**Kick-off: six-axis palletizing robot arm**

Glass-container plants still hand-lay the layer pads between tiers of bottles. They want a six-axis robot arm, delivered complete with stand, pad gripper and its supply lines. We plan 1,200 a year.

**Work**
- 150 kg at 3.2 m reach to the wrist centre. The 150 kg includes the tool. Its centre of mass lies up to 300 mm ahead of the tool flange and 200 mm off the flange's axis.
- Pads are flat plastic, 1,200 × 1,000 mm, up to 10 kg, lying in a magazine. They go on stacks 150 to 2,600 mm above the floor, 2.2 m from the robot's turning axis.
- Half a turn at full stretch and load in 4 s. Four pads a minute, round the clock.
- Repeat a position within ±1 mm at the gripper.

**Limits**
- Arm without stand and tool: 1,500 kg at most, for customers' lifting gear.
- Footing on the floor within 1.4 m square. Bolting down is allowed.
- IP67 for drives, gears and electronics: there is glass dust, and cells are hosed down.
- ISO 10218-1. A person must be able to free any joint at the arm with the drives off.
- Joint positions survive a year without mains.

**Must fit**
- Tools to ISO 9409-1-160, M12.
- Customers' existing stands: eight M24 on an 800 mm circle, in four pairs 15° apart.
- Our control cabinet: 400 V servo outputs, 24 V, serial position data. Plant air at 6 bar.

**Cost**
Factory cost €35,000 without the cabinet.

**Shop and suppliers**
We saw, cut, bend and weld plate and section, turn, mill, bore, cut gears, grind rounds and flats (no gear flanks), paint and assemble. We buy from iron, steel and light-metal foundries, die casters, forges, extruders, heat treaters, platers, spring makers, plastic and rubber moulders, board makers and drive suppliers.

# The design

**What the load does to each joint**

With the tool bent into line, the load lies up to √(500² + 200²) = 539 mm from the wrist centre. The worst case is everything level and stretched. Using estimated link masses, the shoulder carries about 12.3 kN m, of which the load is 150 × 9.81 × 3.42 = 5.0 kN m. The elbow carries about 5.0 kN m: 3.15 from the load, 1.55 from a 110 kg wrist and the rest from the forearm.

**Reach and stand height**

The shoulder sits 320 mm ahead of axis 1. Putting that length into the arms instead would add 150 × 9.81 × 0.32 = 470 N m at the shoulder from the load alone. The lower arm is 1,280 mm. The forearm is 1,592 mm, offset 200 mm above the elbow. With axis 2 at its 85° limit the wrist reaches 320 + 1,275.1 + 1,604.5 = 3,199.6 mm, which is the 3.2 m asked for and no more.

The gripper's cups end 441 mm beyond the flange, so a pad at 2,600 mm puts the wrist centre at 3,241 mm. From the floor, with the shoulder at 780 mm, that point is 3.10 m from the shoulder, and the arms span 2.88 m. A 900 mm pedestal brings it to 2.44 m. Axis 2 then works between about 12° and 65° over the whole stack.

**Holding up the shoulder**

The largest reducer we choose, with a 30 N m motor at 270:1, gives 6.88 kN m lasting. That is little more than half of what is needed.

- A counterweight 0.6 m behind the shoulder would need 6,900 / (9.81 × 0.6) = 1,170 kg. The arm would then weigh about 2.3 t.
- A gas cylinder is compact, but must hold its charge.
- Three nested steel springs pull up to about 37 kN over a 200 mm stroke. At 85° they act on a 187 mm lever and give 6.9 kN m.

The springs win, and leave 5.4 kN m for the drive there. Nearer upright they help less: with the lower arm at 40° and the rest level, 9.7 kN m less 3.5 from the springs leaves 6.2, which is the drive's worst case. Their wires are 25, 21 and 16 mm. The outer one reaches about 800 MPa, so they are 54SiCrV6 at 1,800 MPa. Shot-peening is needed too, and isn't specified yet. Two jack screws through the rear cover hold the piston when the balancer has to come off.

**Six drives**

| Axis | Needed, kN m | Rated / peak, kN m | Drive |
|---|---|---|---|
| 1 | 3.2 to accelerate | 3.13 / 7.84 | spur pair and hollow cycloidal reducer, 199:1 |
| 2 | 6.2 | 6.88 / 16.0 | cycloidal, 270:1 |
| 3 | 5.0 | 4.90 / 12.25 | cycloidal, 236:1 |
| 4 | 0.8 | 1.07 / 2.2 | two spur stages, 75.6:1 |
| 5 | 0.8 | 1.10 / 2.2 | three spur stages, 96:1 |
| 6 | 0.3 | 0.41 / 1.02 | cycloidal, 81:1 |

For axis 1 the inertia is about 4,100 kg m², half of it the load at 3.74 m. Half a turn in 4 s needs 0.785 rad/s², hence 3.2 kN m.

The cycloidal reducers contain their main bearings, so each also serves as the joint. Motors 5 and 6 could sit behind the elbow and drive through concentric shafts. That would take about 250 N m off axis 3, but adds long shafts and bevel gears. The cost aim puts the motors in the wrist.

**Taking play out of hobbed gears**

Twelve gears an arm make 14,400 a year. Sending them all out for flank grinding works against the cost aim. We hob and case-harden 16MnCr5 and cut each mesh with enough backlash for hardening growth.

On axis 1 this is harmless. A play of 0.25 mm at 140 mm radius, divided by the following 35.6:1, is under 0.2 mm at full reach. In axes 4 and 5 the play as cut would let the cups move by about 1.4 mm about axis 5, and by 0.8 mm across that about axis 4. That is most of the ±1 mm band. Each idler therefore runs in two sleeves bored 0.25 mm off centre. An index pin enters one of fifteen holes in the collar, and each step changes the backlash by about 0.03 mm. The pair is gauged first, so both sleeves go in on the same hole.

**Iron castings, with one aluminium length in the forearm**

At 1,200 a year, sand-cast ductile iron suits the base, frame, arms and wrist. A welded frame would need many plates to form two reducer seats, two motor seats and a sealed room for the boards. One cored casting holds them all. The castings' pads and bosses mostly have 2° of draft, and machined faces have 3 mm of stock.

The lower arm stands beside the forearm's plane, its middle about 280 mm off. With the arm level, the 470 kg beyond it twist it by about 1.3 kN m. It is therefore a closed box, about 300 × 180 mm with 11 mm walls. Its bending stress at rest is below 20 MPa, so stiffness governs.

The forearm is split at a flange. The rear tube is iron, for its bearing seats and the threads of its gear. The next 435 mm, up to the wrist, is aluminium A356. Its 174/146 mm barrel weighs about 8 kg against 22 kg in iron, and sees about 11 MPa at rest.

The cast covers are gravity die-cast aluminium. The pedestal is sawn section and cut plate, and its top seats are milled in one plane after welding.

**Stopping an overrun**

Axis 1 has one 45 mm pin of 42CrMo4 under the frame and one block on the base, which together stop both ends. The drive's peak puts 7,840 / 0.28 = 28 kN on the pin. The block's draft brings the contact to the pin's foot, 148 mm below its socket, which gives about 460 MPa at the socket's mouth. A harder blow bends the pin, and it is replaced.

Axes 2 and 3 meet polyurethane dampers. The axis 2 buttresses are sized for 200 kN, against 16,000 / 0.262 = 61 kN from the drive.

**Cables, air and electronics**

Eleven cables and hoses rise through an 80 mm bore in axis 1. They twist over 620 mm between two clamps. At 170° a cable 25 mm off centre needs only about 4 mm more length, so no slip rings are needed. The harness runs inside the lower arm and the forearm tube. From the elbow on, tool air and signals go outside in conduits that can be changed separately.

Motors sit on O-rings, and gear rooms have lip seals. A board behind the frame's side cover reads six resolvers. Its 3.6 Ah battery feeds 0.15 mA for about 24,000 h. A second board has six brake-release buttons with their own 24 V feed.

**Picking up a pad**

Clamps need an edge, which a pad in a magazine does not offer. Suction needs only the top face. One 150 mm cup at 0.3 bar below atmosphere holds 530 N, and the pad weighs 98 N. Four cups spread the hold over 680 × 580 mm.

**Building and servicing it**

The frame with reducer 1 goes on the base, then the base on the pedestal. Motor 1, reducer 2, the lower arm and the closed balancer follow. The upper arm and wrist are built aside, then joined at reducer 3 and the forearm flanges. Harness, oil and calibration come last. Pairs of reamed holes set each joint to zero.

**Check against the brief**

- 150 kg at 3.2 m: reach met to within a millimetre, with no margin. Axis 3 misses its lasting torque by about 2 % with the load at its furthest. That limit is the reducer's, and is set for its life in motion: always moving there would leave (4.9 / 5.0)^(10/3) = 93 % of it. Standing still is allowed, as at 85 % efficiency the motor holds the load with 5,000 / (236 × 0.85) = 25 N m of its 30. The miss stays open: the wrist must lose 100 / (9.81 × 1.44) = 7 kg, or reducer 3 must be a size larger.
- Stack heights: met by the joints. Axis 5 needs about 94° of its 120° at the top, and the hose package there is to be tested.
- Pads: met on size and weight; grip on worn pads to be tested.
- Half turn in 4 s: met by calculation; about 2.7 s at peak torque.
- Four pads a minute: to be tested; two swings of 4 s leave 7 s for lifting and lowering. Round-the-clock life is to be tested too, above all the springs, which are not preset. They must be, and their fatigue and the reducers' life worked out for 4 × 525,600 = 2.1 million pads a year.
- ±1 mm: to be tested; wheel run-out limits what the sleeves remove. The reducers' lost motion must be added up first: 1 arcmin on axis 1 alone is 0.64 mm at 2.2 m.
- Arm mass: met, 1,280 kg estimated against 1,500.
- Footing: met, 1.22 m of the 1.4 allowed. At full stretch the centre of mass lies about 0.8 m from axis 1, beyond the feet on most sides, so the feet must be anchored.
- IP67: to be tested. The orders for motors, motor plugs, ejector and the grommet into the boards' room don't name it yet, and must. The cable ways themselves are open and drain.
- ISO 10218-1: to be tested, once the stops are worked out for a blow at full speed and load, and the safety functions with the cabinet.
- Freeing joints: met with the 24 V release feed on; the arm must be supported first. Unsupported, it would drop on the person being freed, so a yellow plate beside the buttons says "Support the arm first. A freed joint drops". It is 164 × 140 mm and sits under three of the side cover's screws, as screws of its own would need more holes into the boards' room.
- Positions without mains: met, over two years against one.
- Tool flange, stand bolts and air: met, with M12 on 160 mm, eight M24 on 800 mm and a 6 bar ejector. The cabinet's voltages and data fit; the buyer must still say whether it gives motors 1 to 3 their 50 A peaks, and the brakes 6 A.
- €35,000: not costed; a priced parts list must settle it. Unground gears, wrist-mounted motors and cast structures serve it.

Other weak spots: at top speed motor 2 gives a lasting 5,500 W / 424 rad/s = 13 N m, not 30, so its mean torque over a cycle must be worked out, with weighed links. The large pilots of reducers 1 to 3 and the extender have only 0.03 and 0.05 mm of play, so each must be gauged and some recut. The axis 3 stop posts may reach 245 MPa, an estimate still to be tested. GJS-400 iron yields at 250, so they must be thicker or a stronger grade named.

design.py (build123d, millimetres) builds the pieces and their assembly, and ends with product, the parts list, where each made piece names the folder of its shop programs. Its other words: bodies: what moves as one, the first standing still; joins: how the copies of a body hold; joints: a tree, each at 0 in the pose drawn; loops: pins that close a linkage; couples: gears, screws, belts and cables; springs: their two ends; cables: drawn only; order: each copy with the way it comes from, and how far; show: about six seconds of the product at work; stands: false if it is held, hung or bolted down; mounted: what a wall, door or bench holds; yearly: how many are made in a year; spec: the ratings, loads, sizes and flows of such a product; drives: what moves each axis; tools: tool points with their payload; unit: two parts of one bought reducer or screw. Part 1 of 5:

FILE: design.py
"""Six-axis arm, 150 kg at 3.2 m, on a welded pedestal, with its hose package and suction gripper."""
import math
from functools import cache
from typing import NamedTuple

from build123d import *


# ================================================================ axes
# Each link is drawn with x forward, y to the motor side and z up, as it stands with all axes at zero.
PEDESTAL_H = 900
SHOULDER = (320, 780)
ARM_L = 1280
ELBOW_OFFSET = 200
FOREARM_L = 1592
FLANGE_L = 200
POSE = {1: -161, 2: 40, 3: 35, 4: 3, 5: 15, 6: 0}
RANGE = {1: (-170, 170), 2: (-65, 85), 3: (-180, 70), 4: (-300, 300), 5: (-120, 120), 6: (-360, 360)}

# ================================================================ shop sizes
STOCK = 3  # on cast faces that are machined
DRAFT = 2
LEAD_IN = 0.8
SLIP = 0.05  # comes off a spigot in its H7 seat
PILOT_PLAY = 0.03  # the h7 pilot of a motor or reducer in its H7 seat
PRESS = 0.06
SEAT, LARGE_SEAT = 0.01, 0.03  # k5 under a bearing, m5 from 100 up
N7 = 0.03  # comes off the seat of an outer ring
SHIM = 0.5  # picked at assembly; sets the preload of a pair of bearings
FOAM_T, GASKET_GAP = 2, 1.5  # free and fitted
JOINT_T, JOINT_GAP = 0.6, 0.5  # jointing sheet, free and fitted
O_RING_AT = 4.5  # on a pilot, under its flange
PITCH = {3: 0.5, 4: 0.7, 5: 0.8, 6: 1, 8: 1.25, 10: 1.5, 12: 1.75, 16: 2, 20: 2.5, 24: 3}
CLEAR = {3: 3.4, 4: 4.5, 5: 5.5, 6: 6.6, 8: 9, 10: 11, 12: 13.5, 16: 17.5, 20: 22, 24: 26}
PLUG_D, PLUG_PITCH, PLUG_L = 16, 1.5, 8  # DIN 906 oil plug
NIPPLE_D, NIPPLE_PITCH, NIPPLE_L = 8, 1, 5.5  # DIN 71412 grease nipple
DOWEL_D, DOWEL_L = 8, 20  # ISO 2338
ZERO_HOLE = (6, 6)  # one in each link of a joint; a gauge with two pins enters both when the axis is at zero
O = (0, 0)


class Side(NamedTuple):
    """A face that looks along an axis. Places on it are (y, z), (x, z) or (x, y)."""
    way: str
    level: float = 0

    @property
    def normal(self):
        return Vector(*(int(self.way[0] + "1") * (a == self.way[1]) for a in "XYZ"))

    @property
    def flipped(self):
        """Its plane's y runs against the second number of a place."""
        return self.way in ("-X", "+Y", "-Z")

    def point(self, at=O, up=0):
        spot = list(at[:2])
        spot.insert("XYZ".index(self.way[1]), self.level)
        return Vector(*spot) + self.normal * up

    def plane(self, at=O, up=0):
        return Plane(self.point(at, up), x_dir=(0, 1, 0) if self.way[1] == "X" else (1, 0, 0), z_dir=self.normal)

    def place(self, at=O, up=0, turn=0):
        return self.plane(at, up).location * Rot(0, 0, turn)

    def up(self, by):
        return Side(self.way, self.level + by * int(self.way[0] + "1"))

    def back(self, thickness=0):
        return Side("-+"[self.way[0] == "-"] + self.way[1], self.up(-thickness).level)


class Bore(NamedTuple):
    """A machined round, from "over" above the face down to depth (0 only faces it). Inside "cored" nothing is cut."""
    side: Side
    at: tuple
    d: float
    depth: float = 0
    cored: float = 0
    over: float = STOCK + 1
    fit: bool = False


class Gland(Bore):
    """An O-ring's groove in a face, from "cored" out to d."""


class Spigot(NamedTuple):
    """A machined face out to "outer", on which a pilot of d stays standing."""
    side: Side
    at: tuple
    d: float
    height: float
    outer: float


class BackFace(NamedTuple):
    """The far face of a flange, cut in to the diameter d."""
    side: Side
    at: tuple
    d: float
    thickness: float
    outer: float
    width: float = 10


class Groove(NamedTuple):
    """A circlip's groove of the diameter d in a bore; its far flank lies at that depth."""
    side: Side
    at: tuple
    d: float
    depth: float
    width: float


class Flat(NamedTuple):
    """A machined flat or pocket of any outline. "rim": only so far inside the outline is there metal."""
    side: Side
    points: list
    depth: float = 0
    over: float = STOCK + 1
    rim: float = 0


class Holes(NamedTuple):
    """Drilled, tapped, reamed or ground holes. "sink": a counterbore's diameter and depth; "cone": a countersink's diameter."""
    side: Side
    points: list
    d: float
    depth: float
    kind: str = "drill"
    sink: tuple = ()
    cone: float = 0
    fine: float = 0
    beyond: float = 0  # drilled on so far past the thread

    @property
    def pitch(self):
        return self.fine or PITCH[self.d]


class Port(NamedTuple):
    """A tapped or drilled hole at a slant, along the plane's -z."""
    plane: Plane
    d: float
    depth: float
    fine: float = 0
    kind: str = "tap"
    beyond: float = 0
    sink, cone, pitch = (), 0, Holes.pitch


class Gear(NamedTuple):
    module: float
    teeth: int
    width: float
    shift: float = 0
    play: float = 0.06  # comes off each tooth

    @property
    def tip(self):
        return self.module * (self.teeth / 2 + 1 + self.shift)


class Sheet(NamedTuple):
    """A blank in outside sizes. Beyond each y of "folds" it stands up square; holes are (x, y, d)."""
    t: float
    points: list
    holes: list = ()
    folds: tuple = ()
    windows: list = ()
    tapped: list = ()


class Seat(NamedTuple):
    """A shaft and a hub that are shrunk together, over a key to DIN 6885 A."""
    d: float
    press: float
    key: tuple  # wide, high, long
    key_depth: float

    @property
    def keyway_to(self):
        return self.d / 2 - self.key_depth + self.key[1] + 0.3


class Motor(NamedTuple):
    square: float
    corner: float
    flange: float
    length: float
    pilot: float
    circle: float
    screw: int
    shaft: float
    socket: Seat  # in the shaft's end, for the pinion's shank


class Reducer(NamedTuple):
    """z = 0 is the face of the case's flange that is screwed down; the output looks along +z."""
    flange_d: float
    flange: float
    pilot_d: float
    pilot: float
    carrier_d: float
    height: float
    bore: float
    case_screws: tuple  # thread, circle, count
    carrier_screws: tuple
    spigot_d: float


# ================================================================ outlines
def polar(r, angle, about=O):
    return about[0] + r * math.cos(math.radians(angle)), about[1] + r * math.sin(math.radians(angle))


def circle_of(d, count, about=O, first=None):
    return [polar(d / 2, (180 / count if first is None else first) + 360 * k / count, about) for k in range(count)]


def box(u0, u1, v0, v1, r=0):
    return [(u0, v0, r), (u1, v0, r), (u1, v1, r), (u0, v1, r)]


def square(size, r=0, about=O):
    return box(about[0] - size / 2, about[0] + size / 2, about[1] - size / 2, about[1] + size / 2, r)


def oval(wide, high, about=O):
    return box(about[0] - wide / 2, about[0] + wide / 2, about[1] - high / 2, about[1] + high / 2, min(wide, high) / 2)


def octagon(size, corner, r=0):
    a, b = size / 2, size / 2 - corner
    return [(a, -b, r), (a, b, r), (b, a, r), (-b, a, r), (-a, b, r), (-a, -b, r), (-b, -a, r), (b, -a, r)]


def swung(points, angle, about=O):
    """The outline turned about its origin, which then goes to "about"."""
    return [(*polar(p[1], angle + 90, polar(p[0], angle, about)), *p[2:]) for p in points]


def belt(*circles):
    """The outline that a belt takes round circles (u, v, r), listed anticlockwise."""
    normals = [math.atan2(b[1] - a[1], b[0] - a[0]) - math.acos((a[2] - b[2]) / math.dist(a[:2], b[:2])) for a, b in zip(circles, circles[1:] + circles[:1])]
    points = []
    for k, (u, v, r) in enumerate(circles):
        wrap = (normals[k] - normals[k - 1]) % math.tau
        parts = math.ceil(wrap / 2.2)
        points += [(*polar(r / math.cos(wrap / parts / 2), math.degrees(normals[k - 1] + wrap * (i + 0.5) / parts), (u, v)), r) for i in range(parts)]
    return points


def turns(points):
    """For each corner: its place, the ways in and out, its radius, and 1 where it points outward or -1 where inward."""
    spots = [complex(*p[:2]) for p in points]
    sense = math.copysign(1, sum((a.conjugate() * b).imag for a, b in zip(spots, spots[1:] + spots[:1])))
    for k, spot in enumerate(spots):
        into, out = spot - spots[k - 1], spots[(k + 1) % len(spots)] - spot
        into, out = into / abs(into), out / abs(out)
        yield spot, into, out, (*points[k], 0)[2], math.copysign(1, (out / into).imag * sense), sense


def inset(points, by):
    moved = []
    for spot, into, out, r, outward, sense in turns(points):
        spot += sense * 1j * (into + out) * by / (1 + (out / into).real)
        moved.append((spot.real, spot.imag, max(r - outward * by, 1) if r else 0))
    return moved


def chamfered(points, size=LEAD_IN):
    """A turned profile (r, z) with a lead-in at each square outside corner."""
    out_points = []
    for spot, into, out, r, outward, _ in turns(points):
        broken = outward > 0 and spot.real > 0 and not r and abs((out / into).real) < 0.01
        out_points += [(p.real, p.imag, r) for p in ((spot - into * size, spot + out * size) if broken else (spot,))]
    return out_points


def runs(points):
    """The outline as lines (from, to) and arcs (from, over, to)."""
    corners = []
    for spot, into, out, r, _, _ in turns(points):
        half = math.acos(max(-1, min(1, (out / into).real))) / 2
        arc = (spot - into * r * math.tan(half), spot + (out - into) / abs(out - into) * r * (1 / math.cos(half) - 1), spot + out * r * math.tan(half)) if r else (spot,)
        corners.append([(p.real, p.imag) for p in arc])
    found = []
    for here, there in zip(corners, corners[1:] + corners[:1]):
        found += [tuple(here)] * (len(here) == 3) + [(here[-1], there[0])] * (math.dist(here[-1], there[0]) > 1e-5)
    return found


def sketch(points, side=Side("+Z")):
    edges = [(Edge.make_line if len(run) == 2 else Edge.make_three_point_arc)(*(side.point(p) for p in run)) for run in runs(points)]
    return Face(Wire(edges))


def toothed(gear, z=0):
    """Involute teeth of 20 degrees, the first on +x."""
    m, n, angle = gear.module, gear.teeth, math.radians(20)
    base, root = m * n / 2 * math.cos(angle), gear.tip - 2.25 * m
    at_base = (math.pi / 2 + 2 * gear.shift * math.tan(angle) - gear.play / m) / n + math.tan(angle) - angle
    low = max(base, root)
    radii = [low + (gear.tip - low) * f for f in ((0, 0.1, 0.3, 0.65, 1) if n < 30 else (0, 0.5, 1))]
    flank = [(r, math.degrees(at_base - math.tan(math.acos(base / r)) + math.acos(base / r))) for r in radii]
    edges = []
    for k in range(n):
        spot = lambda r, a: (*polar(r, 360 * k / n + a), z)
        for hand in (-1, 1):
            edges += [Edge.make_three_point_arc(*(spot(r, hand * a) for r, a in flank[i:i + 3])) for i in range(0, len(flank) - 1, 2)]
            edges += [Edge.make_line(spot(root, hand * flank[0][1]), spot(low, hand * flank[0][1]))] if root < low else []
        edges.append(Edge.make_three_point_arc(*(spot(gear.tip, hand * flank[-1][1]) for hand in (-1, 0, 1))))
        edges.append(Edge.make_three_point_arc(*(spot(root, a) for a in (flank[0][1], 180 / n, 360 / n - flank[0][1]))))
    return Face(Wire(edges))


def apart(a, b):
    return a.module * (a.teeth + b.teeth) / 2


# ================================================================ features
def prism(points, side, height, mode=Mode.ADD):
    return extrude(sketch(points, side), height, dir=side.normal, mode=mode)


def turned(profile, side=Side("+Z"), at=O, mode=Mode.ADD):
    """Revolves (r, height) about the normal of that side."""
    plane = side.plane(at)
    return revolve(plane * sketch(profile, Side("-Y")), Axis(plane.origin, plane.z_dir), mode=mode)


def tube(d, bore, z0, z1):
    return [(bore / 2, z0), (d / 2, z0), (d / 2, z1), (bore / 2, z1)]


def pad(points, side, height, edge=0, draft=DRAFT, mode=Mode.ADD):
    """A drafted block on that side, its top edge rounded."""
    plane = side.plane()
    flat = [(*tuple(plane.to_local_coords(side.point(p)))[:2], *p[2:]) for p in points]
    foot = sketch(flat)
    foot = foot if foot.normal_at().Z > 0 else sketch(flat[::-1])
    with BuildPart() as block:
        extrude(foot, height, taper=draft)
        if edge:
            fillet(block.faces().sort_by(Axis.Z)[-1].edges(), edge)
    return add(plane.location * block.part, mode=mode)


def boss(side, at, d, height, edge=2):
    """A round drafted boss whose top is that side."""
    turned([(0, -height), (d / 2 + height * math.tan(math.radians(DRAFT)), -height), (d / 2, 0, edge), (0, 0)], side, at)


def hole_profile(hole):
    r, (over, point) = hole.d / 2, (1, 140) if isinstance(hole, Holes) else (4, 118)
    drill, deep = (r - hole.pitch / 2, hole.depth + 2.5 * hole.pitch + hole.beyond) if hole.kind == "tap" else (r, hole.depth + 2 * (hole.kind == "ream"))
    mouth = [(r, over)]
    if hole.sink:
        mouth = [(hole.sink[0] / 2, over), (hole.sink[0] / 2, -hole.sink[1]), (r, -hole.sink[1])]
    if hole.cone:
        mouth = [(hole.cone / 2 + over, over), (r, r - hole.cone / 2)]
    step = [(r, -hole.depth), (drill, -hole.depth)] if drill < r else []
    return sketch([(0, over), *mouth, *step, (drill, -deep), (0, -deep - drill / math.tan(math.radians(point / 2)))], Side("-Y"))


def cutters(cut):
    """The room that a cut leaves."""
    if isinstance(cut, Flat):
        return [Solid.extrude(sketch(cut.points, cut.side.up(-cut.depth)), cut.side.normal * (cut.depth + cut.over))]
    if isinstance(cut, (Holes, Port)):
        drill = Solid.revolve(hole_profile(cut), 360, Axis.Z)
        return [cut.plane * drill] if isinstance(cut, Port) else [cut.side.place(p) * drill for p in cut.points]
    r = cut.d / 2
    if isinstance(cut, Bore):
        wall = [(r, -LEAD_IN), (r + LEAD_IN, 0), (r + LEAD_IN, cut.over)] if cut.fit else [(r, cut.over)]
        profile = [(cut.cored / 2, -cut.depth), (r, -cut.depth), *wall, (cut.cored / 2, cut.over)]
    elif isinstance(cut, Spigot):
        top = cut.height + STOCK + 0.5
        profile = [(r, 0), (cut.outer / 2, 0), (cut.outer / 2, top), (r - 2 * LEAD_IN, top), (r - 2 * LEAD_IN, cut.height + LEAD_IN), (r, cut.height - LEAD_IN)]
    elif isinstance(cut, Groove):
        profile = tube(cut.d, 0, -cut.depth, cut.width - cut.depth)
    else:
        profile = tube(cut.outer + 10, cut.d, -cut.thickness - cut.width, -cut.thickness)
    return [cut.side.place(cut.at) * Solid.revolve(sketch(profile, Side("-Y")), 360, Axis.Z)]


def machine(cuts):
    """Takes the faces, seats and holes out of the piece that is being built."""
    if cuts:
        add([room for cut in cuts for room in cutters(cut)], mode=Mode.SUBTRACT)


def machined(blank, cuts):
    with BuildPart() as piece:
        add(blank)
        machine(cuts)
    return piece.part


def lathed(profile, cuts=()):
    with BuildPart() as piece:
        turned(profile)
        machine(cuts)
    return piece.part


def folded(sheet):
    """Sheet metal, bent at an inside radius of 1.5 thicknesses."""
    t, outer, far = sheet.t, 2.5 * sheet.t, 2000
    with BuildSketch() as blank:
        add(sketch(sheet.points))
        for window in sheet.windows:
            add(sketch(window), mode=Mode.SUBTRACT)
        for x, y, d in (*sheet.holes, *sheet.tapped):
            with Locations((x, y)):
                Circle(d / 2, mode=Mode.SUBTRACT)
    band = lambda y0, y1: (blank.sketch & sketch(box(-far, far, min(y0, y1), max(y0, y1)))).faces()
    with BuildPart() as piece:
        extrude(band(max([y + outer for y in sheet.folds if y < 0], default=-far), min([y - outer for y in sheet.folds if y > 0], default=far)), t, dir=(0, 0, 1))
        for y in sheet.folds:
            way = math.copysign(1, y)
            extrude([Pos(0, y, 0) * Rot(90 * way, 0, 0) * Pos(0, -y, 0) * leg for leg in band(y + way * outer, way * far)], t, dir=(0, -way, 0))
            span = band(y - 1, y + 1)[0].bounding_box()
            revolve(sketch(box(span.min.X, span.max.X, 0, t), Side("+Y", y - way * outer)), Axis((0, y - way * outer, outer), (way, 0, 0)), 90)
    return piece.part


# ================================================================ bought drives (catalogue sizes)
# Each pinion's shank is chilled and shrunk into its motor's warmed shaft. The fit alone holds four times the peak torque, with no play; the key backs it.
MOTOR_L = Motor(180, 40, 20, 200, 130, 200, 12, 40, Seat(22, 0.03, (6, 6, 32), 3.5))
MOTOR_M = Motor(130, 28, 14, 190, 110, 145, 8, 28, Seat(16, 0.025, (5, 5, 32), 3))
MOTOR_S = Motor(100, 22, 12, 165, 80, 115, 8, 22, Seat(12, 0.02, (4, 4, 32), 2.5))
MOTOR_PILOT, MOTOR_SHAFT, SHANK_L = 8, 24, 40
REDUCER_1 = Reducer(440, 38, 370, 44, 330, 56, 138, (12, 410, 12), (16, 250, 12), 180)
CASE_SINK = 20, 12  # counterbores in the case of reducer 1
REDUCER_2 = Reducer(395, 35, 340, 50, 300, 75, 46, (12, 368, 16), (16, 230, 12), 160)
REDUCER_3 = Reducer(333, 30, 280, 40, 250, 62, 46, (12, 307, 12), (16, 190, 10), 130)
REDUCER_6 = Reducer(159, 20, 128, 25, 104, 40, 26, (6, 145, 8), (10, 72, 6), 44)
SPIGOT_H = 5
# Bearings and lip seals: bore, outside, width.
TUBE_FRONT_BEARING, TUBE_REAR_BEARING = (170, 230, 38), (130, 180, 32)
WRIST_BEARING, IDLER_BEARING, EYE_BEARING, CENTRE_BEARING = (100, 140, 20), (20, 42, 15), (40, 80, 28), (100, 125, 13)
CENTRE_BALL = 7
SLEEVE_SEAL, TUBE_SEAL, HUB_SEAL, WRIST_SEAL, ROD_SEAL, TRUNNION_SEAL = (90, 110, 12), (190, 230, 15), (80, 100, 10), (95, 125, 6), (50, 62, 7), (50, 65, 7)
CHEEK_SEAL = (120, 150, 12)  # with the wrist seal it shuts in the bearing of axis 5 on the cables' side, which is packed with grease for life
WHEEL_SEAL, WHEEL_CAP = 83, (100, 10)  # the O-ring under the output wheel of axis 4, and the cap over the screws in that of axis 5, keep the oil in
SEAL_CONE = (2.5, 7)  # a shaft's lead-in for its lip seal, DIN 3760: height, length

# Spur gears
# They are hobbed and case-hardened. The shop grinds no flanks, so each mesh is cut with 0.04 to 0.1 modules of backlash, more than the 0.1 % that
# its wheels may grow in hardening take up; the idlers' sleeves take out the rest, down to the wheels' run-out
PINION_1, WHEEL_1 = Gear(2.5, 20, 27, play=0.125), Gear(2.5, 112, 20, play=0.125)
MOTOR_PINION = Gear(1.5, 13, 34, 0.4)
IDLER_WHEEL_4, IDLER_PINION_4, WHEEL_4 = Gear(1.5, 113, 20, -0.4), Gear(2.5, 13, 39, 0.4), Gear(2.5, 113, 33, -0.4, play=0.1)
FIRST_WHEEL_5, FIRST_PINION_5 = Gear(1.5, 87, 20, -0.4, play=0.04), Gear(2, 19, 23, play=0.04)
SECOND_WHEEL_5, SECOND_PINION_5, WHEEL_5 = Gear(2, 83, 22), Gear(4, 14, 40, 0.3), Gear(4, 46, 38, -0.3, play=0.1)
# Each idler runs in two eccentric sleeves. A pin beside each seat enters one of a row of holes in the sleeve's collar; one hole on is 0.03 of backlash.
# The hardened pair is first rolled on a centre-distance gauge, and both sleeves of the shaft then go in on the hole that this calls for, so that it stays square.
# Two screws in the collar's threads draw a sleeve out again. The sleeves are drawn on their middle holes.
IDLER_SEAT_D, IDLER_BOSS_D, ECCENTRIC = 50, 68, 0.25
INDEX_COLLAR, INDEX_PIN, INDEX_R, INDEX_ANGLES = (66, 3), (3, 10), 29.5, range(20, 161, 10)


def motor_screws(motor, at=O):
    return circle_of(motor.circle, 4, at)


def shaft_keyway(seat, z):
    return Flat(Side("+X", seat.d / 2), oval(*seat.key[::2], (0, z)), seat.key_depth, 1)


def hub_keyway(seat, z, length):
    prism(box(0, seat.keyway_to, -seat.key[0] / 2, seat.key[0] / 2), Side("+Z", z), length, Mode.SUBTRACT)


def motor_seat(motor, side, at, hole=0, wall=0):
    """Face, pilot and four threads for a motor, and the pinion's hole where that is not cored."""
    cuts = [Flat(side, square(motor.square + 4, 12, at), rim=0 if hole else 50), Bore(side, at, motor.pilot, MOTOR_PILOT + 1, 0 if hole else motor.pilot - 12, fit=True),
            Holes(side, motor_screws(motor, at), motor.screw, max(1.5 * motor.screw, 13), "tap")]
    return cuts + [Bore(side.up(-MOTOR_PILOT - 1), at, hole, wall - MOTOR_PILOT - 1, over=1)] * bool(hole)


def motor_core(motor, side, at, hole, wall):
    """The cast recess for a motor's pilot, and the pinion's hole."""
    r, floor = motor.pilot / 2 - STOCK, -MOTOR_PILOT - STOCK
    turned([(0, -wall), (hole / 2, -wall), (hole / 2 + 1, floor), (r - 0.5, floor), (r, STOCK + 1), (0, STOCK + 1)], side, at, Mode.SUBTRACT)


def screws_of(pattern, at=O):
    return circle_of(*pattern[1:], at)


def dowel_of(pattern, at=O):
    return polar(pattern[1] / 2, 0, at)


def dowel_holes(side, points, depth=DOWEL_L / 2 + 1):
    return Holes(side, points, DOWEL_D, depth, "ream")


def case_seat(reducer, side, at, face_d):
    """Face, pilot, threads and dowel hole for a reducer's case."""
    d = reducer.case_screws[0]
    return [Bore(side, at, face_d, cored=reducer.pilot_d - 12), Bore(side, at, reducer.pilot_d, reducer.pilot + 1, reducer.pilot_d - 12, fit=True),
            Holes(side, screws_of(reducer.case_screws, at), d, round(1.7 * d) + 3, "tap"), dowel_holes(side, [dowel_of(reducer.case_screws, at)])]


def carrier_seat(reducer, side, at, face_d, floor, cored):
    """Face, pilot, holes and dowel hole for a reducer's carrier, and the seat of the screw heads behind them."""
    d, circle, _ = reducer.carrier_screws
    return [Bore(side, at, face_d, cored=cored - 6), Bore(side, at, reducer.spigot_d, SPIGOT_H + 1, cored - 6, fit=True),
            Bore(side.back(floor), at, circle + 34, cored=circle - 34), Holes(side, screws_of(reducer.carrier_screws, at), CLEAR[d], floor + 1),
            dowel_holes(side, [dowel_of(reducer.carrier_screws, at)])]


def idler_seat(side, at, shim=0):
    """Face, seat and pin hole for an eccentric sleeve."""
    face, middle, depth = side.up(-shim - INDEX_COLLAR[1]), polar(ECCENTRIC, -90, at), IDLER_BEARING[2] - INDEX_COLLAR[1]
    return [Bore(face, middle, IDLER_BOSS_D + 4), Bore(face, middle, IDLER_SEAT_D, depth, over=1, fit=True), Bore(face.up(-depth), at, 34, 1, over=1),
            Holes(face, [polar(INDEX_R, 90, middle)], INDEX_PIN[0], INDEX_PIN[1] - INDEX_COLLAR[1], "ream")]


def plug_holes(side, points, depth):
    return Holes(side, points, PLUG_D, depth, "tap", fine=PLUG_PITCH)


def oil_way(mouth, end):
    """A plug's thread, and the drilling from it into a gear room."""
    thread = 2 * PLUG_L
    return Port(Plane(mouth, z_dir=Vector(mouth) - Vector(end)), PLUG_D, thread, PLUG_PITCH, beyond=round(math.dist(mouth, end)) - thread)


def radial(side, r, angle, at=O):
    """A place at the radius r from the axis that stands on that side, looking outward."""
    return Plane(side.point(polar(r, angle, at)), z_dir=Side(side.way).point(polar(1, angle)))


def zero_hole(plane):
    return Port(plane, *ZERO_HOLE, kind="ream")


# ================================================================ base
BASE_HALF, BASE_RIM, FOOT_GRIP, FOOT_TOP, DECK_Z, NECK_TOP = 365, 20, 52, 55, 126, 255
BASE_WALL, BASE_FLOOR, BASE_RIBS = 14, 28, 24
FRAME_FOOT = Side("-Z", 296)
BASE_SEAT = Side("+Z", FRAME_FOOT.level - REDUCER_1.height)
FOOT_BOLTS = [polar(400, 45 + 90 * k + a) for k in range(4) for a in (-7.5, 7.5)]
EYE_BOLTS = circle_of(940, 4)
DUCT_END, DUCT_HALF, DUCT_TOP = -410, 138, 196
DUCT_ROOF, DUCT_CLAMP = Side("-Z", DUCT_TOP - 22), (-345, 0)
BOX_SCREWS = [(-392, y) for y in (-110, -65, 65, 110)]
POST_SEAT, POST_AT, POST_THREAD = Side("+Z", 235), (-376, 0), (20, 30)
BASE_EARTH = DUCT_ROOF.plane((-290, -62))
FOOT_DOWELS, FOOT_DOWEL = circle_of(800, 2, first=45), (20, 40)
DRAIN_1, ZERO_1 = (75, 0), 150  # the plug under reducer 1, and the angle of axis 1's zero holes
FOOT_PAD = box(368, 426, -88, 88, 28)
RIM_NOTCH = oval(50, 12, (BASE_HALF - 8, 0))  # drains and airs each pocket
BASE_CUTS = [
    *(Flat(Side("-Z"), swung(inset(FOOT_PAD, -3), 45 + 90 * k)) for k in range(4)),
    *carrier_seat(REDUCER_1, BASE_SEAT, O, 346, BASE_FLOOR, 98),
    *(Flat(Side("-Z", BASE_RIM), swung(RIM_NOTCH, angle), 6, 1) for angle in (-90, 0, 90)),
    Bore(BASE_SEAT.up(-SPIGOT_H - 1), O, SLEEVE_SEAL[1], SLEEVE_SEAL[2], 92, 1, True),
    *(Bore(Side("+Z", FOOT_TOP), p, 48, FOOT_TOP - FOOT_GRIP) for p in FOOT_BOLTS), *(Bore(Side("+Z", FOOT_TOP), p, 40) for p in EYE_BOLTS),
    Holes(Side("-Z"), FOOT_BOLTS, CLEAR[24], FOOT_GRIP + 1), Holes(Side("+Z", FOOT_TOP), EYE_BOLTS, 16, 40, "tap"),
    *(Flat(Side("+Z", DUCT_TOP), box(-418, -368, y - 56, y + 56, 12)) for y in (-92, 92)), Holes(Side("+Z", DUCT_TOP), BOX_SCREWS, 6, 15, "tap"),
    Bore(POST_SEAT, POST_AT, 62), Holes(POST_SEAT, [POST_AT], POST_THREAD[0], POST_THREAD[1] + 4, "tap"), Port(BASE_EARTH, 6, 13),
    *(Port(Side("-Z").plane(p), FOOT_DOWEL[0], FOOT_DOWEL[1] / 2 + 2, kind="ream") for p in FOOT_DOWELS), plug_holes(BASE_SEAT.back(BASE_FLOOR + STOCK), [DRAIN_1], BASE_FLOOR),
    Holes(DUCT_ROOF, [DUCT_CLAMP], 8, 12, "tap"), zero_hole(radial(Side("+Z", 228), 222, ZERO_1))]


@cache
def cast_base():
    gable = [(-240, 0), (240, 0), (240, 42), (148, DECK_Z, 14), (-148, DECK_Z, 14), (-240, 42)]
    with BuildPart() as buttress:
        pad(box(150, BASE_HALF, -205, 205, 22), Side("+Z", BASE_RIM), DECK_Z)
        prism(gable, Side("+X"), 400, Mode.INTERSECT)
        pad(box(140, BASE_HALF - 3, 140, BASE_HALF - 3, 38), Side("+Z", BASE_RIM), FOOT_TOP + 2 - BASE_RIM, 5)
        pad(swung(FOOT_PAD, 45), Side("-Z", BASE_RIM), BASE_RIM + STOCK)
    with BuildPart() as pocket:
        prism(inset(box(150, BASE_HALF - 2, -204, 204, 30), BASE_WALL), Side("+Z", 10), DECK_Z)
        prism(inset(gable, BASE_WALL), Side("+X"), 400, Mode.INTERSECT)
    ribs = []
    for reach, angles in ((308, range(-2, 2)), (258, [*range(-10, -2), *range(2, 10)])):  # the front ribs are flat, for extra stop blocks
        with BuildPart() as rib:
            pad(box(208, 340, -23, 23), Side("+Z", 128), 72, draft=3)
            prism([(200, 120), (330, 120), (reach, 195, 20), (200, 195)], Side("+Y", -30), 60, Mode.INTERSECT)
        ribs += [Rot(0, 0, (k + 0.5) * 360 / BASE_RIBS) * rib.part for k in angles]
    with BuildPart() as base:
        turned([(0, BASE_RIM), (340, BASE_RIM), (336, 131, 8), (238, 170, 14), (228, 200, 60), (221, 232, 60), (220, NECK_TOP, 2), (206, NECK_TOP, 2),
                (204, BASE_SEAT.level - 4, 3), (172, BASE_SEAT.level - 4), (169, BASE_SEAT.level + STOCK), (0, BASE_SEAT.level + STOCK)])
        with PolarLocations(0, 4):
            add(buttress.part)
        add(ribs)
        pad(box(DUCT_END, -170, -DUCT_HALF, DUCT_HALF, 14), Side("+Z", BASE_RIM), DUCT_TOP + 2 - BASE_RIM, 6, draft=1)
        boss(POST_SEAT.up(STOCK), POST_AT, 50, 45, 4)
        pad(box(-338, -250, -24, 24, 8), Side("+Z", DUCT_TOP - 4), 73, 4)  # stop block of axis 1
        under = BASE_SEAT.level - BASE_FLOOR - STOCK
        turned([(0, 0), (326, 0), (322, 120, 8), (226, 158, 14), (210, under + 8, 8), (150, under + 8), (142, under), (49, under), (49, NECK_TOP), (0, NECK_TOP)], mode=Mode.SUBTRACT)
        with PolarLocations(0, 4):
            add(pocket.part, mode=Mode.SUBTRACT)
        prism(box(DUCT_END + 18, -190, -DUCT_HALF + 18, DUCT_HALF - 18, 12), Side("+Z"), DUCT_ROOF.level, Mode.SUBTRACT)
        prism(box(-100, 100, 48, 156, 20), Side("+X", DUCT_END - 5), 40, Mode.SUBTRACT)  # cable window
    return base.part


def make_base():
    return machined(cast_base(), BASE_CUTS)


# ================================================================ turning frame
TABLE_R, FRAME_WALL = 231, 14
FRAME_DECK = Side("+Z", 395)
FRAME_SEAT, MOTOR_2_PAD, FRAME_SIDE = Side("-Y", -65), Side("+Y", 70), Side("+Y", 255)
RING_R = 207
MOTOR_1_ANGLE = 116
MOTOR_1_AT = polar(apart(PINION_1, WHEEL_1), MOTOR_1_ANGLE)
BALANCER_Y, BALANCER_PIVOT, BALANCER_LEVER = -194, (-349, 645), 190
CRADLE_SCREWS = [(x, BALANCER_Y + y) for x in (-260, -150) for y in (-95, 95)]
SIDE_COVER = [(116, 388, 14), (188, 388, 20), (364, 442, 14), (364, 644, 14), (155, 644, 20), (116, 595, 20)]
SIDE_SCREWS = [(128, 400), (255, 421), (352, 452), (352, 542), (352, 632), (257, 632), (162, 632), (128, 520)]
FORK_BOSSES = [(88, 560), (85, 414), (5, 414), (-58, 394)]  # threads for the fork-lift pockets
WEB_PAD, WEB_THREADS = (93, 520), [(0, -12), (0, 12)]  # for the user's brackets
RIM_PAD, RIM_PAD_ANGLE = oval(66, 28, (0, 316)), 105  # on the table's rim, for the foundry's mark
SIGNAL_WAY, SIGNAL_HOLE = (110, 470), 56
SIGNAL_CABLES = [(*p, d) for p, d in zip(circle_of(28, 8), [6] * 6 + [9, 7])]  # six resolvers, the brakes, the serial line
SLEEVE_D, SLEEVE_SCREWS = 90, circle_of(118, 4)
PLUGS_2 = [polar(134, a, SHOULDER) for a in (28, 88)]
FILL_1, SUMP_1 = (20, -118), oil_way((0, TABLE_R + 9, 317), (0, 176, 348))  # the plug in the table's rim drains the gear room
# The oil of axis 1 is filled to the lower edge of this level port, and then stands 12 up the 20 wide teeth of the centre wheel
LEVEL_1_Z, LEVEL_1_ANGLE = 364, -50
LEVEL_1 = oil_way(*((*polar(r, LEVEL_1_ANGLE), LEVEL_1_Z) for r in (TABLE_R, 148)))
CENTRE_SEAT = Side("-Z", 363)  # of the centre gear's upper bearing; its lower one is in the reducer
DRAIN_2 = oil_way((400, 112, 612), (332, 3, 622))  # from the lowest place of the gear room
STOP_PIN_SEAT, STOP_PIN_AT, STOP_PIN_D, STOP_PIN_L, STOP_SOCKET = Side("-Z", 356), (280, 0), 45, 230, 80
STOP_SCREW_SEAT, STOP_SCREW_AT, STOP_SCREW_SHANK = Side("+X", 366), (0, 424), 50
ZERO_2, ZERO_2_D = polar(222, 72), 12  # at zero a pin goes through the frame's lug into the lower arm's
SLEEVE_CLAMP_SEAT, SLEEVE_CLAMP_AT, TABLE_TOP, TABLE_CLAMP_AT = Side("-X", 82), (0, 445), Side("+Z", 388), (80, -148)
STOP_R, STOP_LUG = 262, (54, 90)  # axis 2: the radius of the dampers, and the angles at which the arm's lug ends
# Each stop is a buttress along the ring, sized for a blow of 200 kN, three times the drive's peak; a damper meets it about 2 degrees past the range, and is changed after an overrun
STOPS_2 = ((STOP_LUG[0] - RANGE[2][1] - 4, -1), (STOP_LUG[1] - RANGE[2][0] + 4, 1))  # angle, and the way in which it runs out
STOP_FACE, STOP_TOP = 28, -139
STOP_OUTLINE = [(150, STOP_FACE, 0), (STOP_R + 30, STOP_FACE, 6), (STOP_R + 4, 76, 30), (*polar(246, 44), 8), (*polar(160, 44), 0)]
STOP_TOE, TOE_TOP = [(*polar(160, -12), 0), (*polar(200, -12), 0), (STOP_R + 10, STOP_FACE + 10, 0), (150, STOP_FACE + 10, 0)], -80  # runs on under the damper, and eases the root
COLUMN = [(-61, [(84, 362, 22), (312, 362, 60), (500, 612, 40), (500, 655, 18), (130, 655, 22), (84, 600, 22)]),
          (26, [(86, 364, 22), (310, 364, 60), (490, 610, 40), (490, 653, 18), (132, 653, 22), (86, 599, 22)]),
          (FRAME_SIDE.level + STOCK, inset(SIDE_COVER, -4))]
RECESS = [(384, 492, 10), (470, 628, 10), (384, 628, 10)]
# Under the column the table's rim runs up into it with a cove
HAUNCH_FROM, HAUNCH_R, HAUNCH_TOP, COVE_R = 116, 266, 396, 40
HAUNCH = [(0, 318), (TABLE_R - 1, 318), (TABLE_R - 1, 345, COVE_R), (HAUNCH_R, HAUNCH_TOP), (0, HAUNCH_TOP)]
ROOM_FLOOR = [(0, 370), (HAUNCH_R, 370), (205, HAUNCH_TOP, COVE_R), (0, HAUNCH_TOP)]
HEEL_AT, HEEL = (104, -58), [(0, 372), (44, 372), (44, 389), (28, 400, 25), (18, 490, 10), (0, 496)]  # spreads the column's rear corner on the table
FRAME_CUTS = [
    *case_seat(REDUCER_1, FRAME_FOOT, O, 2 * TABLE_R + 4),
    Bore(CENTRE_SEAT, O, 156, cored=113), Bore(CENTRE_SEAT, O, *CENTRE_BEARING[1:], 78, 1, True), Bore(CENTRE_SEAT.up(-CENTRE_BEARING[2]), O, 118, 2, 78, 1),
    *motor_seat(MOTOR_L, FRAME_DECK, MOTOR_1_AT),
    Bore(FRAME_DECK, O, 146, cored=78), Bore(FRAME_DECK, O, SLEEVE_D, 18, 78, fit=True), Holes(FRAME_DECK, SLEEVE_SCREWS, 6, 12, "tap"),
    Flat(FRAME_DECK, box(-296, -112, BALANCER_Y - 150, BALANCER_Y + 150, 14)), Holes(FRAME_DECK, CRADLE_SCREWS, 20, 32, "tap"),
    *case_seat(REDUCER_2, FRAME_SEAT, SHOULDER, 408), *motor_seat(MOTOR_L, MOTOR_2_PAD, SHOULDER),
    Flat(FRAME_SIDE, inset(SIDE_COVER, -10), rim=38), Holes(FRAME_SIDE, SIDE_SCREWS, 6, 12, "tap"),
    *(Bore(FRAME_SIDE, p, 40) for p in FORK_BOSSES), Holes(FRAME_SIDE, FORK_BOSSES, 16, 20, "tap"),
    Holes(FRAME_SIDE.up(STOCK), swung(WEB_THREADS, 0, WEB_PAD), 8, 14, "tap"),
    plug_holes(Side("+Y", 62), PLUGS_2, 34), DRAIN_2, plug_holes(TABLE_TOP, [FILL_1], 23), LEVEL_1, SUMP_1,
    Bore(STOP_PIN_SEAT, STOP_PIN_AT, STOP_PIN_D + 0.2, STOP_SOCKET, STOP_PIN_D - 12, fit=True),  # loose, so that a bent pin comes out
    Holes(STOP_SCREW_SEAT, [STOP_SCREW_AT], CLEAR[10], STOP_SCREW_SHANK), Holes(STOP_SCREW_SEAT.up(-STOP_SCREW_SHANK), [STOP_SCREW_AT], 10, 18, "tap"),
    Holes(Side("-Y", FRAME_SEAT.level + 4), swung([ZERO_2], 0, SHOULDER), ZERO_2_D, 53, "ream"),
    Holes(SLEEVE_CLAMP_SEAT, [SLEEVE_CLAMP_AT], 8, 12, "tap"), Holes(TABLE_TOP, [TABLE_CLAMP_AT], 8, 12, "tap"), zero_hole(radial(Side("+Z", 330), TABLE_R, ZERO_1)),
    Port(radial(Side("+Y", -10), RING_R - 2, -13, SHOULDER), 14, 1, kind="drill")]  # locating dimple for the fixture


@cache
def cast_frame():
    far, deck = Side("+Y", FRAME_SEAT.level + 4), FRAME_DECK.level + STOCK
    ring = [(0, FRAME_SEAT.level - STOCK), (201, FRAME_SEAT.level - STOCK), (202, far.level), (RING_R, far.level), (RING_R - 3, 32, 34), (158, 36, 5), (154, 58, 8), (0, 58)]
    with BuildPart() as room:
        loft([sketch(inset(points, FRAME_WALL + 2), Side("+Y", y + wall)) for (y, points), wall in zip(COLUMN, (FRAME_WALL, 0, -22))], ruled=True)
        turned([(0, -70), (RING_R - 2, -70), (RING_R - 4, 34, 34), (162, 37, 5), (158, 56, 8), (0, 56)], Side("+Y"), SHOULDER, Mode.SUBTRACT)  # the wall of axis 2's gear room
        turned(ROOM_FLOOR, mode=Mode.SUBTRACT)
        prism(inset(RECESS, -FRAME_WALL), Side("+Y", 46), 220, Mode.SUBTRACT)
        prism(inset(SIDE_COVER, 22), Side("+Y", 200), 70)
        turned(tube(SIGNAL_HOLE, 0, 70, 140), Side("+X"), SIGNAL_WAY)
    with BuildPart() as stops:
        for angle, hand in STOPS_2:
            for points, top in ((STOP_OUTLINE, STOP_TOP), (STOP_TOE, TOE_TOP)):
                outline = swung([(u, hand * v, r) for u, v, r in points], angle, SHOULDER)
                pad(outline, far.back(), far.level - top)
                pad(outline, far, 90)
        turned([(185, 22), (194, 22), (312, -145), (232, -145), (205, -68, 3), (205, -58), (185, -58)], Side("+Y"), SHOULDER, Mode.INTERSECT)
    with BuildPart() as gusset:
        pad(box(126, 150, 630, 806, 6), far, 310, draft=1)
        prism([(far.level, 630), (248, 630), (248, 646), (146, 762, 30), (30, 792), (far.level, 794)], Side("+X", 120), 40, Mode.INTERSECT)
    with BuildPart() as rib:
        prism([(220, 300), (350, 342, 6), (350, 360), (220, 360)], Side("+Y", -10), 20)
    with BuildPart() as haunch:
        turned(HAUNCH)
        prism(box(HAUNCH_FROM, HAUNCH_R + 1, far.level, HAUNCH_R), FRAME_FOOT.back(), deck - FRAME_FOOT.level, Mode.INTERSECT)
    with BuildPart() as rim_pad:
        pad(RIM_PAD, Side("+X", TABLE_R - 10), 14)
        turned(tube(2 * TABLE_R + 4, 0, FRAME_FOOT.level, deck), mode=Mode.INTERSECT)
    with BuildPart() as frame:
        loft([sketch(points, Side("+Y", y)) for y, points in COLUMN], ruled=True)
        pad(inset(RECESS, -5), Side("-Y", 250), 190, 6, draft=1.5, mode=Mode.SUBTRACT)
        turned(ring, Side("+Y"), SHOULDER)
        pad(square(MOTOR_L.square + 2, 14, SHOULDER), Side("+Y", 50), MOTOR_2_PAD.level + STOCK - 50)
        for p in PLUGS_2:
            boss(Side("+Y", 62), p, 30, 12)
        pad(swung([(170, -72, 5), (240, -48, 12), (240, 48, 12), (170, 72, 5)], 76, SHOULDER), far, 52, 6)  # lug for the zero pin
        add(gusset.part)
        pad(box(140, 180, 645, 685), far, 72, draft=1)
        add(stops.part)
        turned([(0, FRAME_FOOT.level - STOCK), (TABLE_R, FRAME_FOOT.level - STOCK), (TABLE_R, 348, 14), (196, TABLE_TOP.level, 30), (0, TABLE_TOP.level)])
        add(haunch.part)
        with Locations(SUMP_1.plane):
            Cone(25, 14, 20, align=(Align.CENTER, Align.CENTER, Align.MAX))
        with Locations(LEVEL_1.plane):
            Cone(18, 15, 36, align=(Align.CENTER, Align.CENTER, Align.MAX))
        add(Rot(0, 0, RIM_PAD_ANGLE) * rim_pad.part)
        boss(FRAME_DECK.up(STOCK), O, 138, 14)
        prism(square(MOTOR_L.square + 2, 14, MOTOR_1_AT), Side("+Z", 366), deck - 366)
        prism([(-294, -40, 20), (-294, -346, 30), (-110, -346, 40), (60, -190, 10), (-120, -40, 10)], Side("+Z", 352), 34)  # platform of the cradle
        prism(box(-290, -120, BALANCER_Y - 135, BALANCER_Y + 135, 20), Side("+Z", 380), deck - 380)
        add([Rot(0, 0, angle) * rib.part for angle in (214, 234)])
        prism([(-76, 376, 12), (130, 376), (130, 640), (-32, 412, 10), (-76, 412, 16)], Side("+Y", 241), 12)  # side web
        prism(box(-64, 10, 230, 245), Side("+Z", 377), 17)
        pad(oval(22, 46, WEB_PAD), FRAME_SIDE.up(-4), 4 + STOCK, 1.5)
        for p in FORK_BOSSES:
            boss(FRAME_SIDE.up(STOCK), p, 32, 12)
        add(room.part, mode=Mode.SUBTRACT)
        turned(HEEL, at=HEEL_AT)
        boss(STOP_PIN_SEAT, STOP_PIN_AT, 98, STOP_SOCKET + FRAME_WALL, 5)
        prism(swung(box(-36, 36, -54, 0), 0, STOP_PIN_AT), STOP_PIN_SEAT.back(FRAME_WALL), STOP_SOCKET)
        boss(STOP_SCREW_SEAT, STOP_SCREW_AT, 28, 50)
        turned(tube(STOP_PIN_D - 8, 0, -STOP_SOCKET - 2, 1), STOP_PIN_SEAT, STOP_PIN_AT, Mode.SUBTRACT)
        boss(SLEEVE_CLAMP_SEAT, SLEEVE_CLAMP_AT, 46, 26)
        prism([(324, 22), (364, 22), (419, 52), (417, 101.5, 3), (376, 127), (376, 106)], Side("+Z", 597), 42)  # round the drain of axis 2
        collar, seat = CENTRE_SEAT.level - STOCK, CENTRE_BEARING[1] / 2 - STOCK
        turned([(0, 280), (182, 280), (182, 346, 3), (154, 352, 5), (150, 369, 4), (77, 369, 3), (75, collar), (seat, collar), (seat, collar + CENTRE_BEARING[2], 2),
                (42, collar + CENTRE_BEARING[2]), (42, 410), (0, 410)], mode=Mode.SUBTRACT)
        turned([(0, -80), (167, -80), (167, 14, 16), (146, 22, 8), (142, 40, 8), (0, 40)], Side("+Y"), SHOULDER, Mode.SUBTRACT)
        motor_core(MOTOR_L, FRAME_DECK, MOTOR_1_AT, 64, 56)
        motor_core(MOTOR_L, MOTOR_2_PAD, SHOULDER, 64, 32)
    return frame.part


def make_frame():
    return machined(cast_frame(), FRAME_CUTS)


CRADLE_GAP, CRADLE_CHEEK, CRADLE_FOOT = 180, 42, 30
TRUNNION_D, TRUNNION_SCREWS = 50, circle_of(76, 3)
CRADLE_SIDES = [Side("+Y", BALANCER_Y + CRADLE_GAP + CRADLE_CHEEK), Side("-Y", BALANCER_Y - CRADLE_GAP - CRADLE_CHEEK)]
CRADLE_CUTS = [
    Flat(FRAME_DECK.back(), box(-300, -108, BALANCER_Y - 224, BALANCER_Y + 224, 14)), Holes(FRAME_DECK.back(), CRADLE_SCREWS, CLEAR[20], CRADLE_FOOT + 3),
    *(Bore(FRAME_DECK.up(CRADLE_FOOT), p, 38) for p in CRADLE_SCREWS),
    *(cut for side in CRADLE_SIDES for cut in (
        Bore(side, BALANCER_PIVOT, 116), Bore(side, BALANCER_PIVOT, TRUNNION_D, CRADLE_CHEEK + 1, fit=True),
        Holes(side, swung(TRUNNION_SCREWS, 0, BALANCER_PIVOT), 6, 14, "tap")))]


@cache
def cast_cradle():
    cheek = belt((*BALANCER_PIVOT, 70), (-300, 540, 76), (-232, 436, 40), (-150, 422, 26), (-262, 600, 62))
    with BuildPart() as cradle:
        prism(box(-288, -122, BALANCER_Y - CRADLE_GAP - 20, BALANCER_Y + CRADLE_GAP + 20, 16), FRAME_DECK.up(-STOCK), CRADLE_FOOT + STOCK + 2)
        for side in CRADLE_SIDES:
            pad(cheek, side.up(-CRADLE_CHEEK), CRADLE_CHEEK - 3, 14)
            boss(side.up(STOCK), BALANCER_PIVOT, 106, 12)
    return cradle.part


def make_cradle():
    return machined(cast_cradle(), CRADLE_CUTS)


# ================================================================ lower arm
ARM_SEAT_2 = Side("+Y", FRAME_SEAT.level - REDUCER_2.height)
HOUSING_SEAT = Side("-Y", -150)
ARM_SEAT_3 = Side("+Y", HOUSING_SEAT.level - REDUCER_3.height)
ELBOW = (0, ARM_L)
ARM_WALL, ARM_FLOOR, ARM_PARTING, ARM_LEAN = 11, 28, -282, 0.035
# Height, back and front of the arm's sections.
ARM_ROWS = [(-95, -90, 112), (10, -132, 184), (120, -118, 226), (230, -92, 246), (350, -80, 243), (500, -80, 226), (700, -92, 206),
            (900, -106, 198), (1080, -122, 184), (1200, -136, 160), (1300, -134, 134)]
EAR_ANGLE = 180 + math.degrees(math.atan2(SHOULDER[1] - BALANCER_PIVOT[1], SHOULDER[0] - BALANCER_PIVOT[0]))
EAR, EAR_GAP, EAR_FACE = polar(BALANCER_LEVER, EAR_ANGLE), 56, Side("-Y", -256)
EAR_BORE, EAR_W, EAR_SCREWS = 50, 114, circle_of(68, 3)
EYE_SLEEVE_L = 12
INNER_EAR = Side("-Y", BALANCER_Y + EYE_BEARING[2] / 2 + EYE_SLEEVE_L)
ARM_BOSSES = [(x, z) for x in (-34, 112) for z in (500, 642)]
ARM_OVALS, ARM_OVAL = [(42, 568), (26, 798)], (58, 88)
ELBOW_STOP_R, ELBOW_LUG = 205, 22
DAMPER, SHOULDER_DAMPER = (50, 22, 10), (50, 40, 10)  # across, high, stud
LUG_2_FOOT, LUG_2_H, DAMPER_2_UP, ZERO_2_H = Side("+Y", -176), 89, 62, 64
LUG_3_FOOT, LUG_3_H, DAMPER_3_UP = Side("+Y", -216), 62, 36
LUG_3_BED, LUG_3_BED_H = box(-80, 80, -76, 96, 30), 24  # thickens the wall under the lug from inside, as far as the hub's floor
ARM_PAD, ARM_PAD_AT = Side("+X", 210), (ARM_PARTING, 700)


def arm_face(z):
    """The y of the arm's flat side, which leans outward toward the elbow."""
    return -152 - 0.052 * z


def far_wall(x, z):
    """A place on the arm's other side, looking outward."""
    return Plane((x, -345 - ARM_LEAN * z, z), x_dir=(0, -ARM_LEAN, 1), z_dir=(0, -1, -ARM_LEAN))


def arm_section(z, back, front, wall=0):
    near, far, bevel = arm_face(z), far_wall(0, z).origin.Y, 42
    return sketch(inset([(back + 44, near, 22), (back + 1.5, near - bevel, 22), (back, ARM_PARTING), (back + 1.5, far + bevel, 22), (back + 44, far, 22),
                         (front - 70, far, 22), (front - 1.5, far + bevel, 22), (front, ARM_PARTING), (front - 1.5, near - bevel, 22), (front - 70, near, 22)], wall), Side("+Z", z))


def damper_plane(at, foot, up, angle):
    """On the drafted end of a lug, which at its foot goes through "at"."""
    way, lean = polar(1, angle), math.tan(math.radians(DRAFT))
    return Plane(foot.point(polar(-up * lean, angle, at), up), z_dir=(way[0], lean, way[1]))


OVAL_SEATS = [(Side("+Y", round(arm_face(z)) - 3), (x, z)) for x, z in ARM_OVALS]
ARM_DAMPERS = [*(damper_plane(polar(STOP_R, a), LUG_2_FOOT, DAMPER_2_UP, a + turn) for a, turn in zip(STOP_LUG, (-90, 90))),
               *(damper_plane((way * ELBOW_LUG, ARM_L - ELBOW_STOP_R), LUG_3_FOOT, DAMPER_3_UP, 90 - 90 * way) for way in (1, -1))]
HARNESS_SEATS = [far_wall(55, 420), far_wall(40, 920)]

ARM_CUTS = [
    *(cut for reducer, side, at, face in ((REDUCER_2, ARM_SEAT_2, O, 322), (REDUCER_3, ARM_SEAT_3, ELBOW, 310)) for cut in carrier_seat(reducer, side, at, face, ARM_FLOOR, reducer.spigot_d - 14)),
    Bore(EAR_FACE, EAR, 92, cored=EAR_BORE - 12), Bore(EAR_FACE, EAR, EAR_BORE, INNER_EAR.level - EAR_FACE.level, 28, fit=True), Holes(EAR_FACE, swung(EAR_SCREWS, 0, EAR), 6, 14, "tap"),
    Bore(EAR_FACE, EAR, EYE_BEARING[0], EAR_W + 2, 28, fit=True),
    *(cut for side, at in OVAL_SEATS for cut in (Flat(side, oval(ARM_OVAL[0] + 2, ARM_OVAL[1] + 2, at), over=7, rim=14), Flat(side, oval(ARM_OVAL[0] - 10, ARM_OVAL[1] - 10, at), 12, 1, 8))),
    *(Holes(Side("+Y", round(arm_face(z)) + 8), [(x, z)], 12, 36, "tap") for x, z in ARM_BOSSES),
    Holes(ARM_PAD, [ARM_PAD_AT], 8, 20, "tap"), zero_hole(radial(ARM_SEAT_3.up(-14), 149, 180, ELBOW)),
    Holes(LUG_2_FOOT.up(ZERO_2_H), [ZERO_2], ZERO_2_D, 20, "ream"), Holes(LUG_2_FOOT.up(LUG_2_H), [polar(STOP_R + 8, 77)], 12, 20, "tap"),  # the thread is for an extra stop block
    *(Port(plane, DAMPER[2], 14) for plane in ARM_DAMPERS), *(Port(plane, CLEAR[8], ARM_WALL + 1, kind="drill") for plane in HARNESS_SEATS)]


@cache
def cast_lower_arm():
    hubs = [(O, ARM_SEAT_2.level, 163, -358, REDUCER_2), (ELBOW, ARM_SEAT_3.level, 152, -398, REDUCER_3)]
    with BuildPart() as room:
        loft([arm_section(*row, ARM_WALL) for row in ARM_ROWS])
        for at, seat, r, end, _ in hubs:
            turned(tube(2 * r - 10, 0, seat - ARM_FLOOR - STOCK, 0), Side("+Y"), at, Mode.SUBTRACT)
        pad(swung(LUG_3_BED, 0, (0, ARM_L - ELBOW_STOP_R)), LUG_3_FOOT.up(4).back(), LUG_3_BED_H, draft=40, mode=Mode.SUBTRACT)
    with BuildPart() as lug:  # bevelled where the gear case of axis 4 passes
        pad(box(-ELBOW_LUG, ELBOW_LUG, -32, 32, 7), LUG_3_FOOT, LUG_3_H, 3)
        prism([(-148, 2), (-148, -40), (-173, -40)], Side("+X", -30), 60, Mode.SUBTRACT)
    with BuildPart() as rib:
        pad(box(280, 350, 4, 24), LUG_2_FOOT.up(-6), 58)
        prism([(270, -190), (360, -190), (360, -172), (290, -128), (270, -128)], Side("+Z"), 30, Mode.INTERSECT)
    with BuildPart() as arm:
        loft([arm_section(*row) for row in ARM_ROWS])
        for at, seat, r, end, _ in hubs:
            turned([(0, seat + STOCK), (r - 4, seat + STOCK, 4), (r, ARM_PARTING + 1), (r - 3, end, 5), (0, end)], Side("+Y"), at)
        # The fork of the balancer's eye, with a window in the hub's wall for the eye and a notch for the pin
        ear = belt((*EAR, 47), *((*polar(132, EAR_ANGLE + turn), 20) for turn in (50, -50)))
        inner_ear, outer_ear = Side("+Y", BALANCER_Y + EAR_GAP / 2), Side("-Y", BALANCER_Y - EAR_GAP / 2)
        pad(ear, inner_ear, 24, 5)
        pad(ear, outer_ear, 36, 5)
        window = [polar(130, -36), polar(320, -36), polar(320, 36), polar(130, 36), (160, 0, 128)]
        prism(swung(window, EAR_ANGLE), inner_ear.back(), EAR_GAP, Mode.SUBTRACT)
        pad(swung(box(110, 200, -56, 56), EAR_ANGLE), outer_ear.up(36 + 104).back(), 104, mode=Mode.SUBTRACT)
        boss(INNER_EAR.up(STOCK), EAR, EAR_BORE - 2, 6, 1)
        turned(tube(EAR_BORE - 2 * STOCK, 0, -40, STOCK), EAR_FACE, EAR, Mode.SUBTRACT)
        turned(tube(EYE_BEARING[0] - 2 * STOCK, 0, -EAR_W - 1, 0), EAR_FACE, EAR, Mode.SUBTRACT)
        middle = sum(STOP_LUG) / 2
        inner, outer = STOP_R - 32, STOP_R + 32
        pad([(*polar(inner, STOP_LUG[0]), 8), (*polar(outer, STOP_LUG[0]), 8), (*polar(302, middle), 200), (*polar(outer, STOP_LUG[1]), 8), (*polar(inner, STOP_LUG[1]), 8), (*polar(244, middle), 120)],
            LUG_2_FOOT, LUG_2_H, 3)
        pad(swung(box(207, 262, -17, 17, 10), math.degrees(math.atan2(*ZERO_2[::-1]))), LUG_2_FOOT, ZERO_2_H, 3)
        pad(swung(box(250, 326, -84, 72, 22), middle), LUG_2_FOOT, 26, 10)
        pad(swung(box(240, 288, 3, 70, 7), STOP_LUG[0]), Side("+Y", -200), 30, draft=1)
        add(Rot(0, -STOP_LUG[0], 0) * rib.part)
        add(Pos(0, 0, ARM_L - ELBOW_STOP_R) * lug.part)
        for x, z in ARM_BOSSES:
            boss(Side("+Y", round(arm_face(z)) + 8), (x, z), 32, 24, 3)
        boss(ARM_PAD, ARM_PAD_AT, 64, 16)
        with Locations((218, -172, 205)):  # locating dimple for the fixture
            Sphere(20, mode=Mode.SUBTRACT)
        add(room.part, mode=Mode.SUBTRACT)
        for at, seat, r, end, reducer in hubs:
            turned([(0, seat - ARM_FLOOR - STOCK + 1), (r - 17, seat - ARM_FLOOR - STOCK + 1, 3), (r - 15, end - 5), (0, end - 5)], Side("+Y"), at, Mode.SUBTRACT)
            turned([(0, seat - 14), (reducer.spigot_d / 2 - 7, seat - 14, 4), (reducer.spigot_d / 2 - 4, seat + 5), (0, seat + 5)], Side("+Y"), at, Mode.SUBTRACT)
        for side, at in OVAL_SEATS:
            prism(oval(ARM_OVAL[0] - 16, ARM_OVAL[1] - 16, at), side.up(-20), 40, Mode.SUBTRACT)
    return arm.part


def make_lower_arm():
    return machined(cast_lower_arm(), ARM_CUTS)


# ================================================================ arm housing
TUBE_AT, BARREL_R = (0, ELBOW_OFFSET), 138
LEAN = math.tan(math.radians(1))  # of the gear case's wall
HOUSING_NOSE, MOTOR_4_PAD, GEAR_RIM, GEAR_FLOOR = Side("+X", 235), Side("+X", -152), Side("-X", -250), Side("-X", -186)
MOTOR_3_PAD, MOTOR_4_AT = Side("+Y", -80), (230, 142)
MOTOR_4_R = math.dist(MOTOR_4_AT, TUBE_AT)
IDLER_4_R = apart(IDLER_PINION_4, WHEEL_4)
IDLER_4_AT = polar(IDLER_4_R, math.degrees(math.atan2(MOTOR_4_AT[1] - ELBOW_OFFSET, MOTOR_4_AT[0]) + math.acos(
    (IDLER_4_R ** 2 + MOTOR_4_R ** 2 - apart(MOTOR_PINION, IDLER_WHEEL_4) ** 2) / (2 * IDLER_4_R * MOTOR_4_R))), TUBE_AT)
CASE_END_R, RELIEF_ANGLE = 88, -83
GEAR_CASE = belt((*TUBE_AT, 168), (*MOTOR_4_AT, CASE_END_R), (*IDLER_4_AT, 112))
GEAR_SCREWS = [*(polar(157, a, TUBE_AT) for a in (75, 125, 175, 225, 275)), *(polar(77, a, MOTOR_4_AT) for a in (-75, 5)), polar(101, 65, IDLER_4_AT)]
FRONT_BEARING_X, REAR_BEARING_X = 177, -143
HOLDER_SEAT, HOLDER_FEET = Side("+Y", 84), [(-92, 314), (90, 314)]
LABEL_PAD = box(72, 175, 251, 291, 5)  # on the barrel, for the rating plate
PLATE_SEAT, PLATE_SCREWS = Side("+Y", 38), [(36, -128), (76, -128)]
PLUGS_3, PLUGS_3_AT, PLUGS_3_R = Side("+Y", HOUSING_SEAT.level + REDUCER_3.pilot + 4), (180, 270), 181  # behind the reducer's pilot: level and drain with the forearm level
RELIEF_SEAT = Plane((GEAR_RIM.level - STOCK + 50, *polar(CASE_END_R - 50 * LEAN, RELIEF_ANGLE, MOTOR_4_AT)), x_dir=(-1, *polar(LEAN, RELIEF_ANGLE)), z_dir=(LEAN, *polar(1, RELIEF_ANGLE)))
STOPS_3 = (RANGE[3][1] - 90 + 20, RANGE[3][0] + 270 - 20)
STOP_WEB_R, STOP_WEB_FOOT, STOP_WEB_H = (188, 214), Side("-Y", -126), 70  # an arched web backs each stop of axis 3 against the other
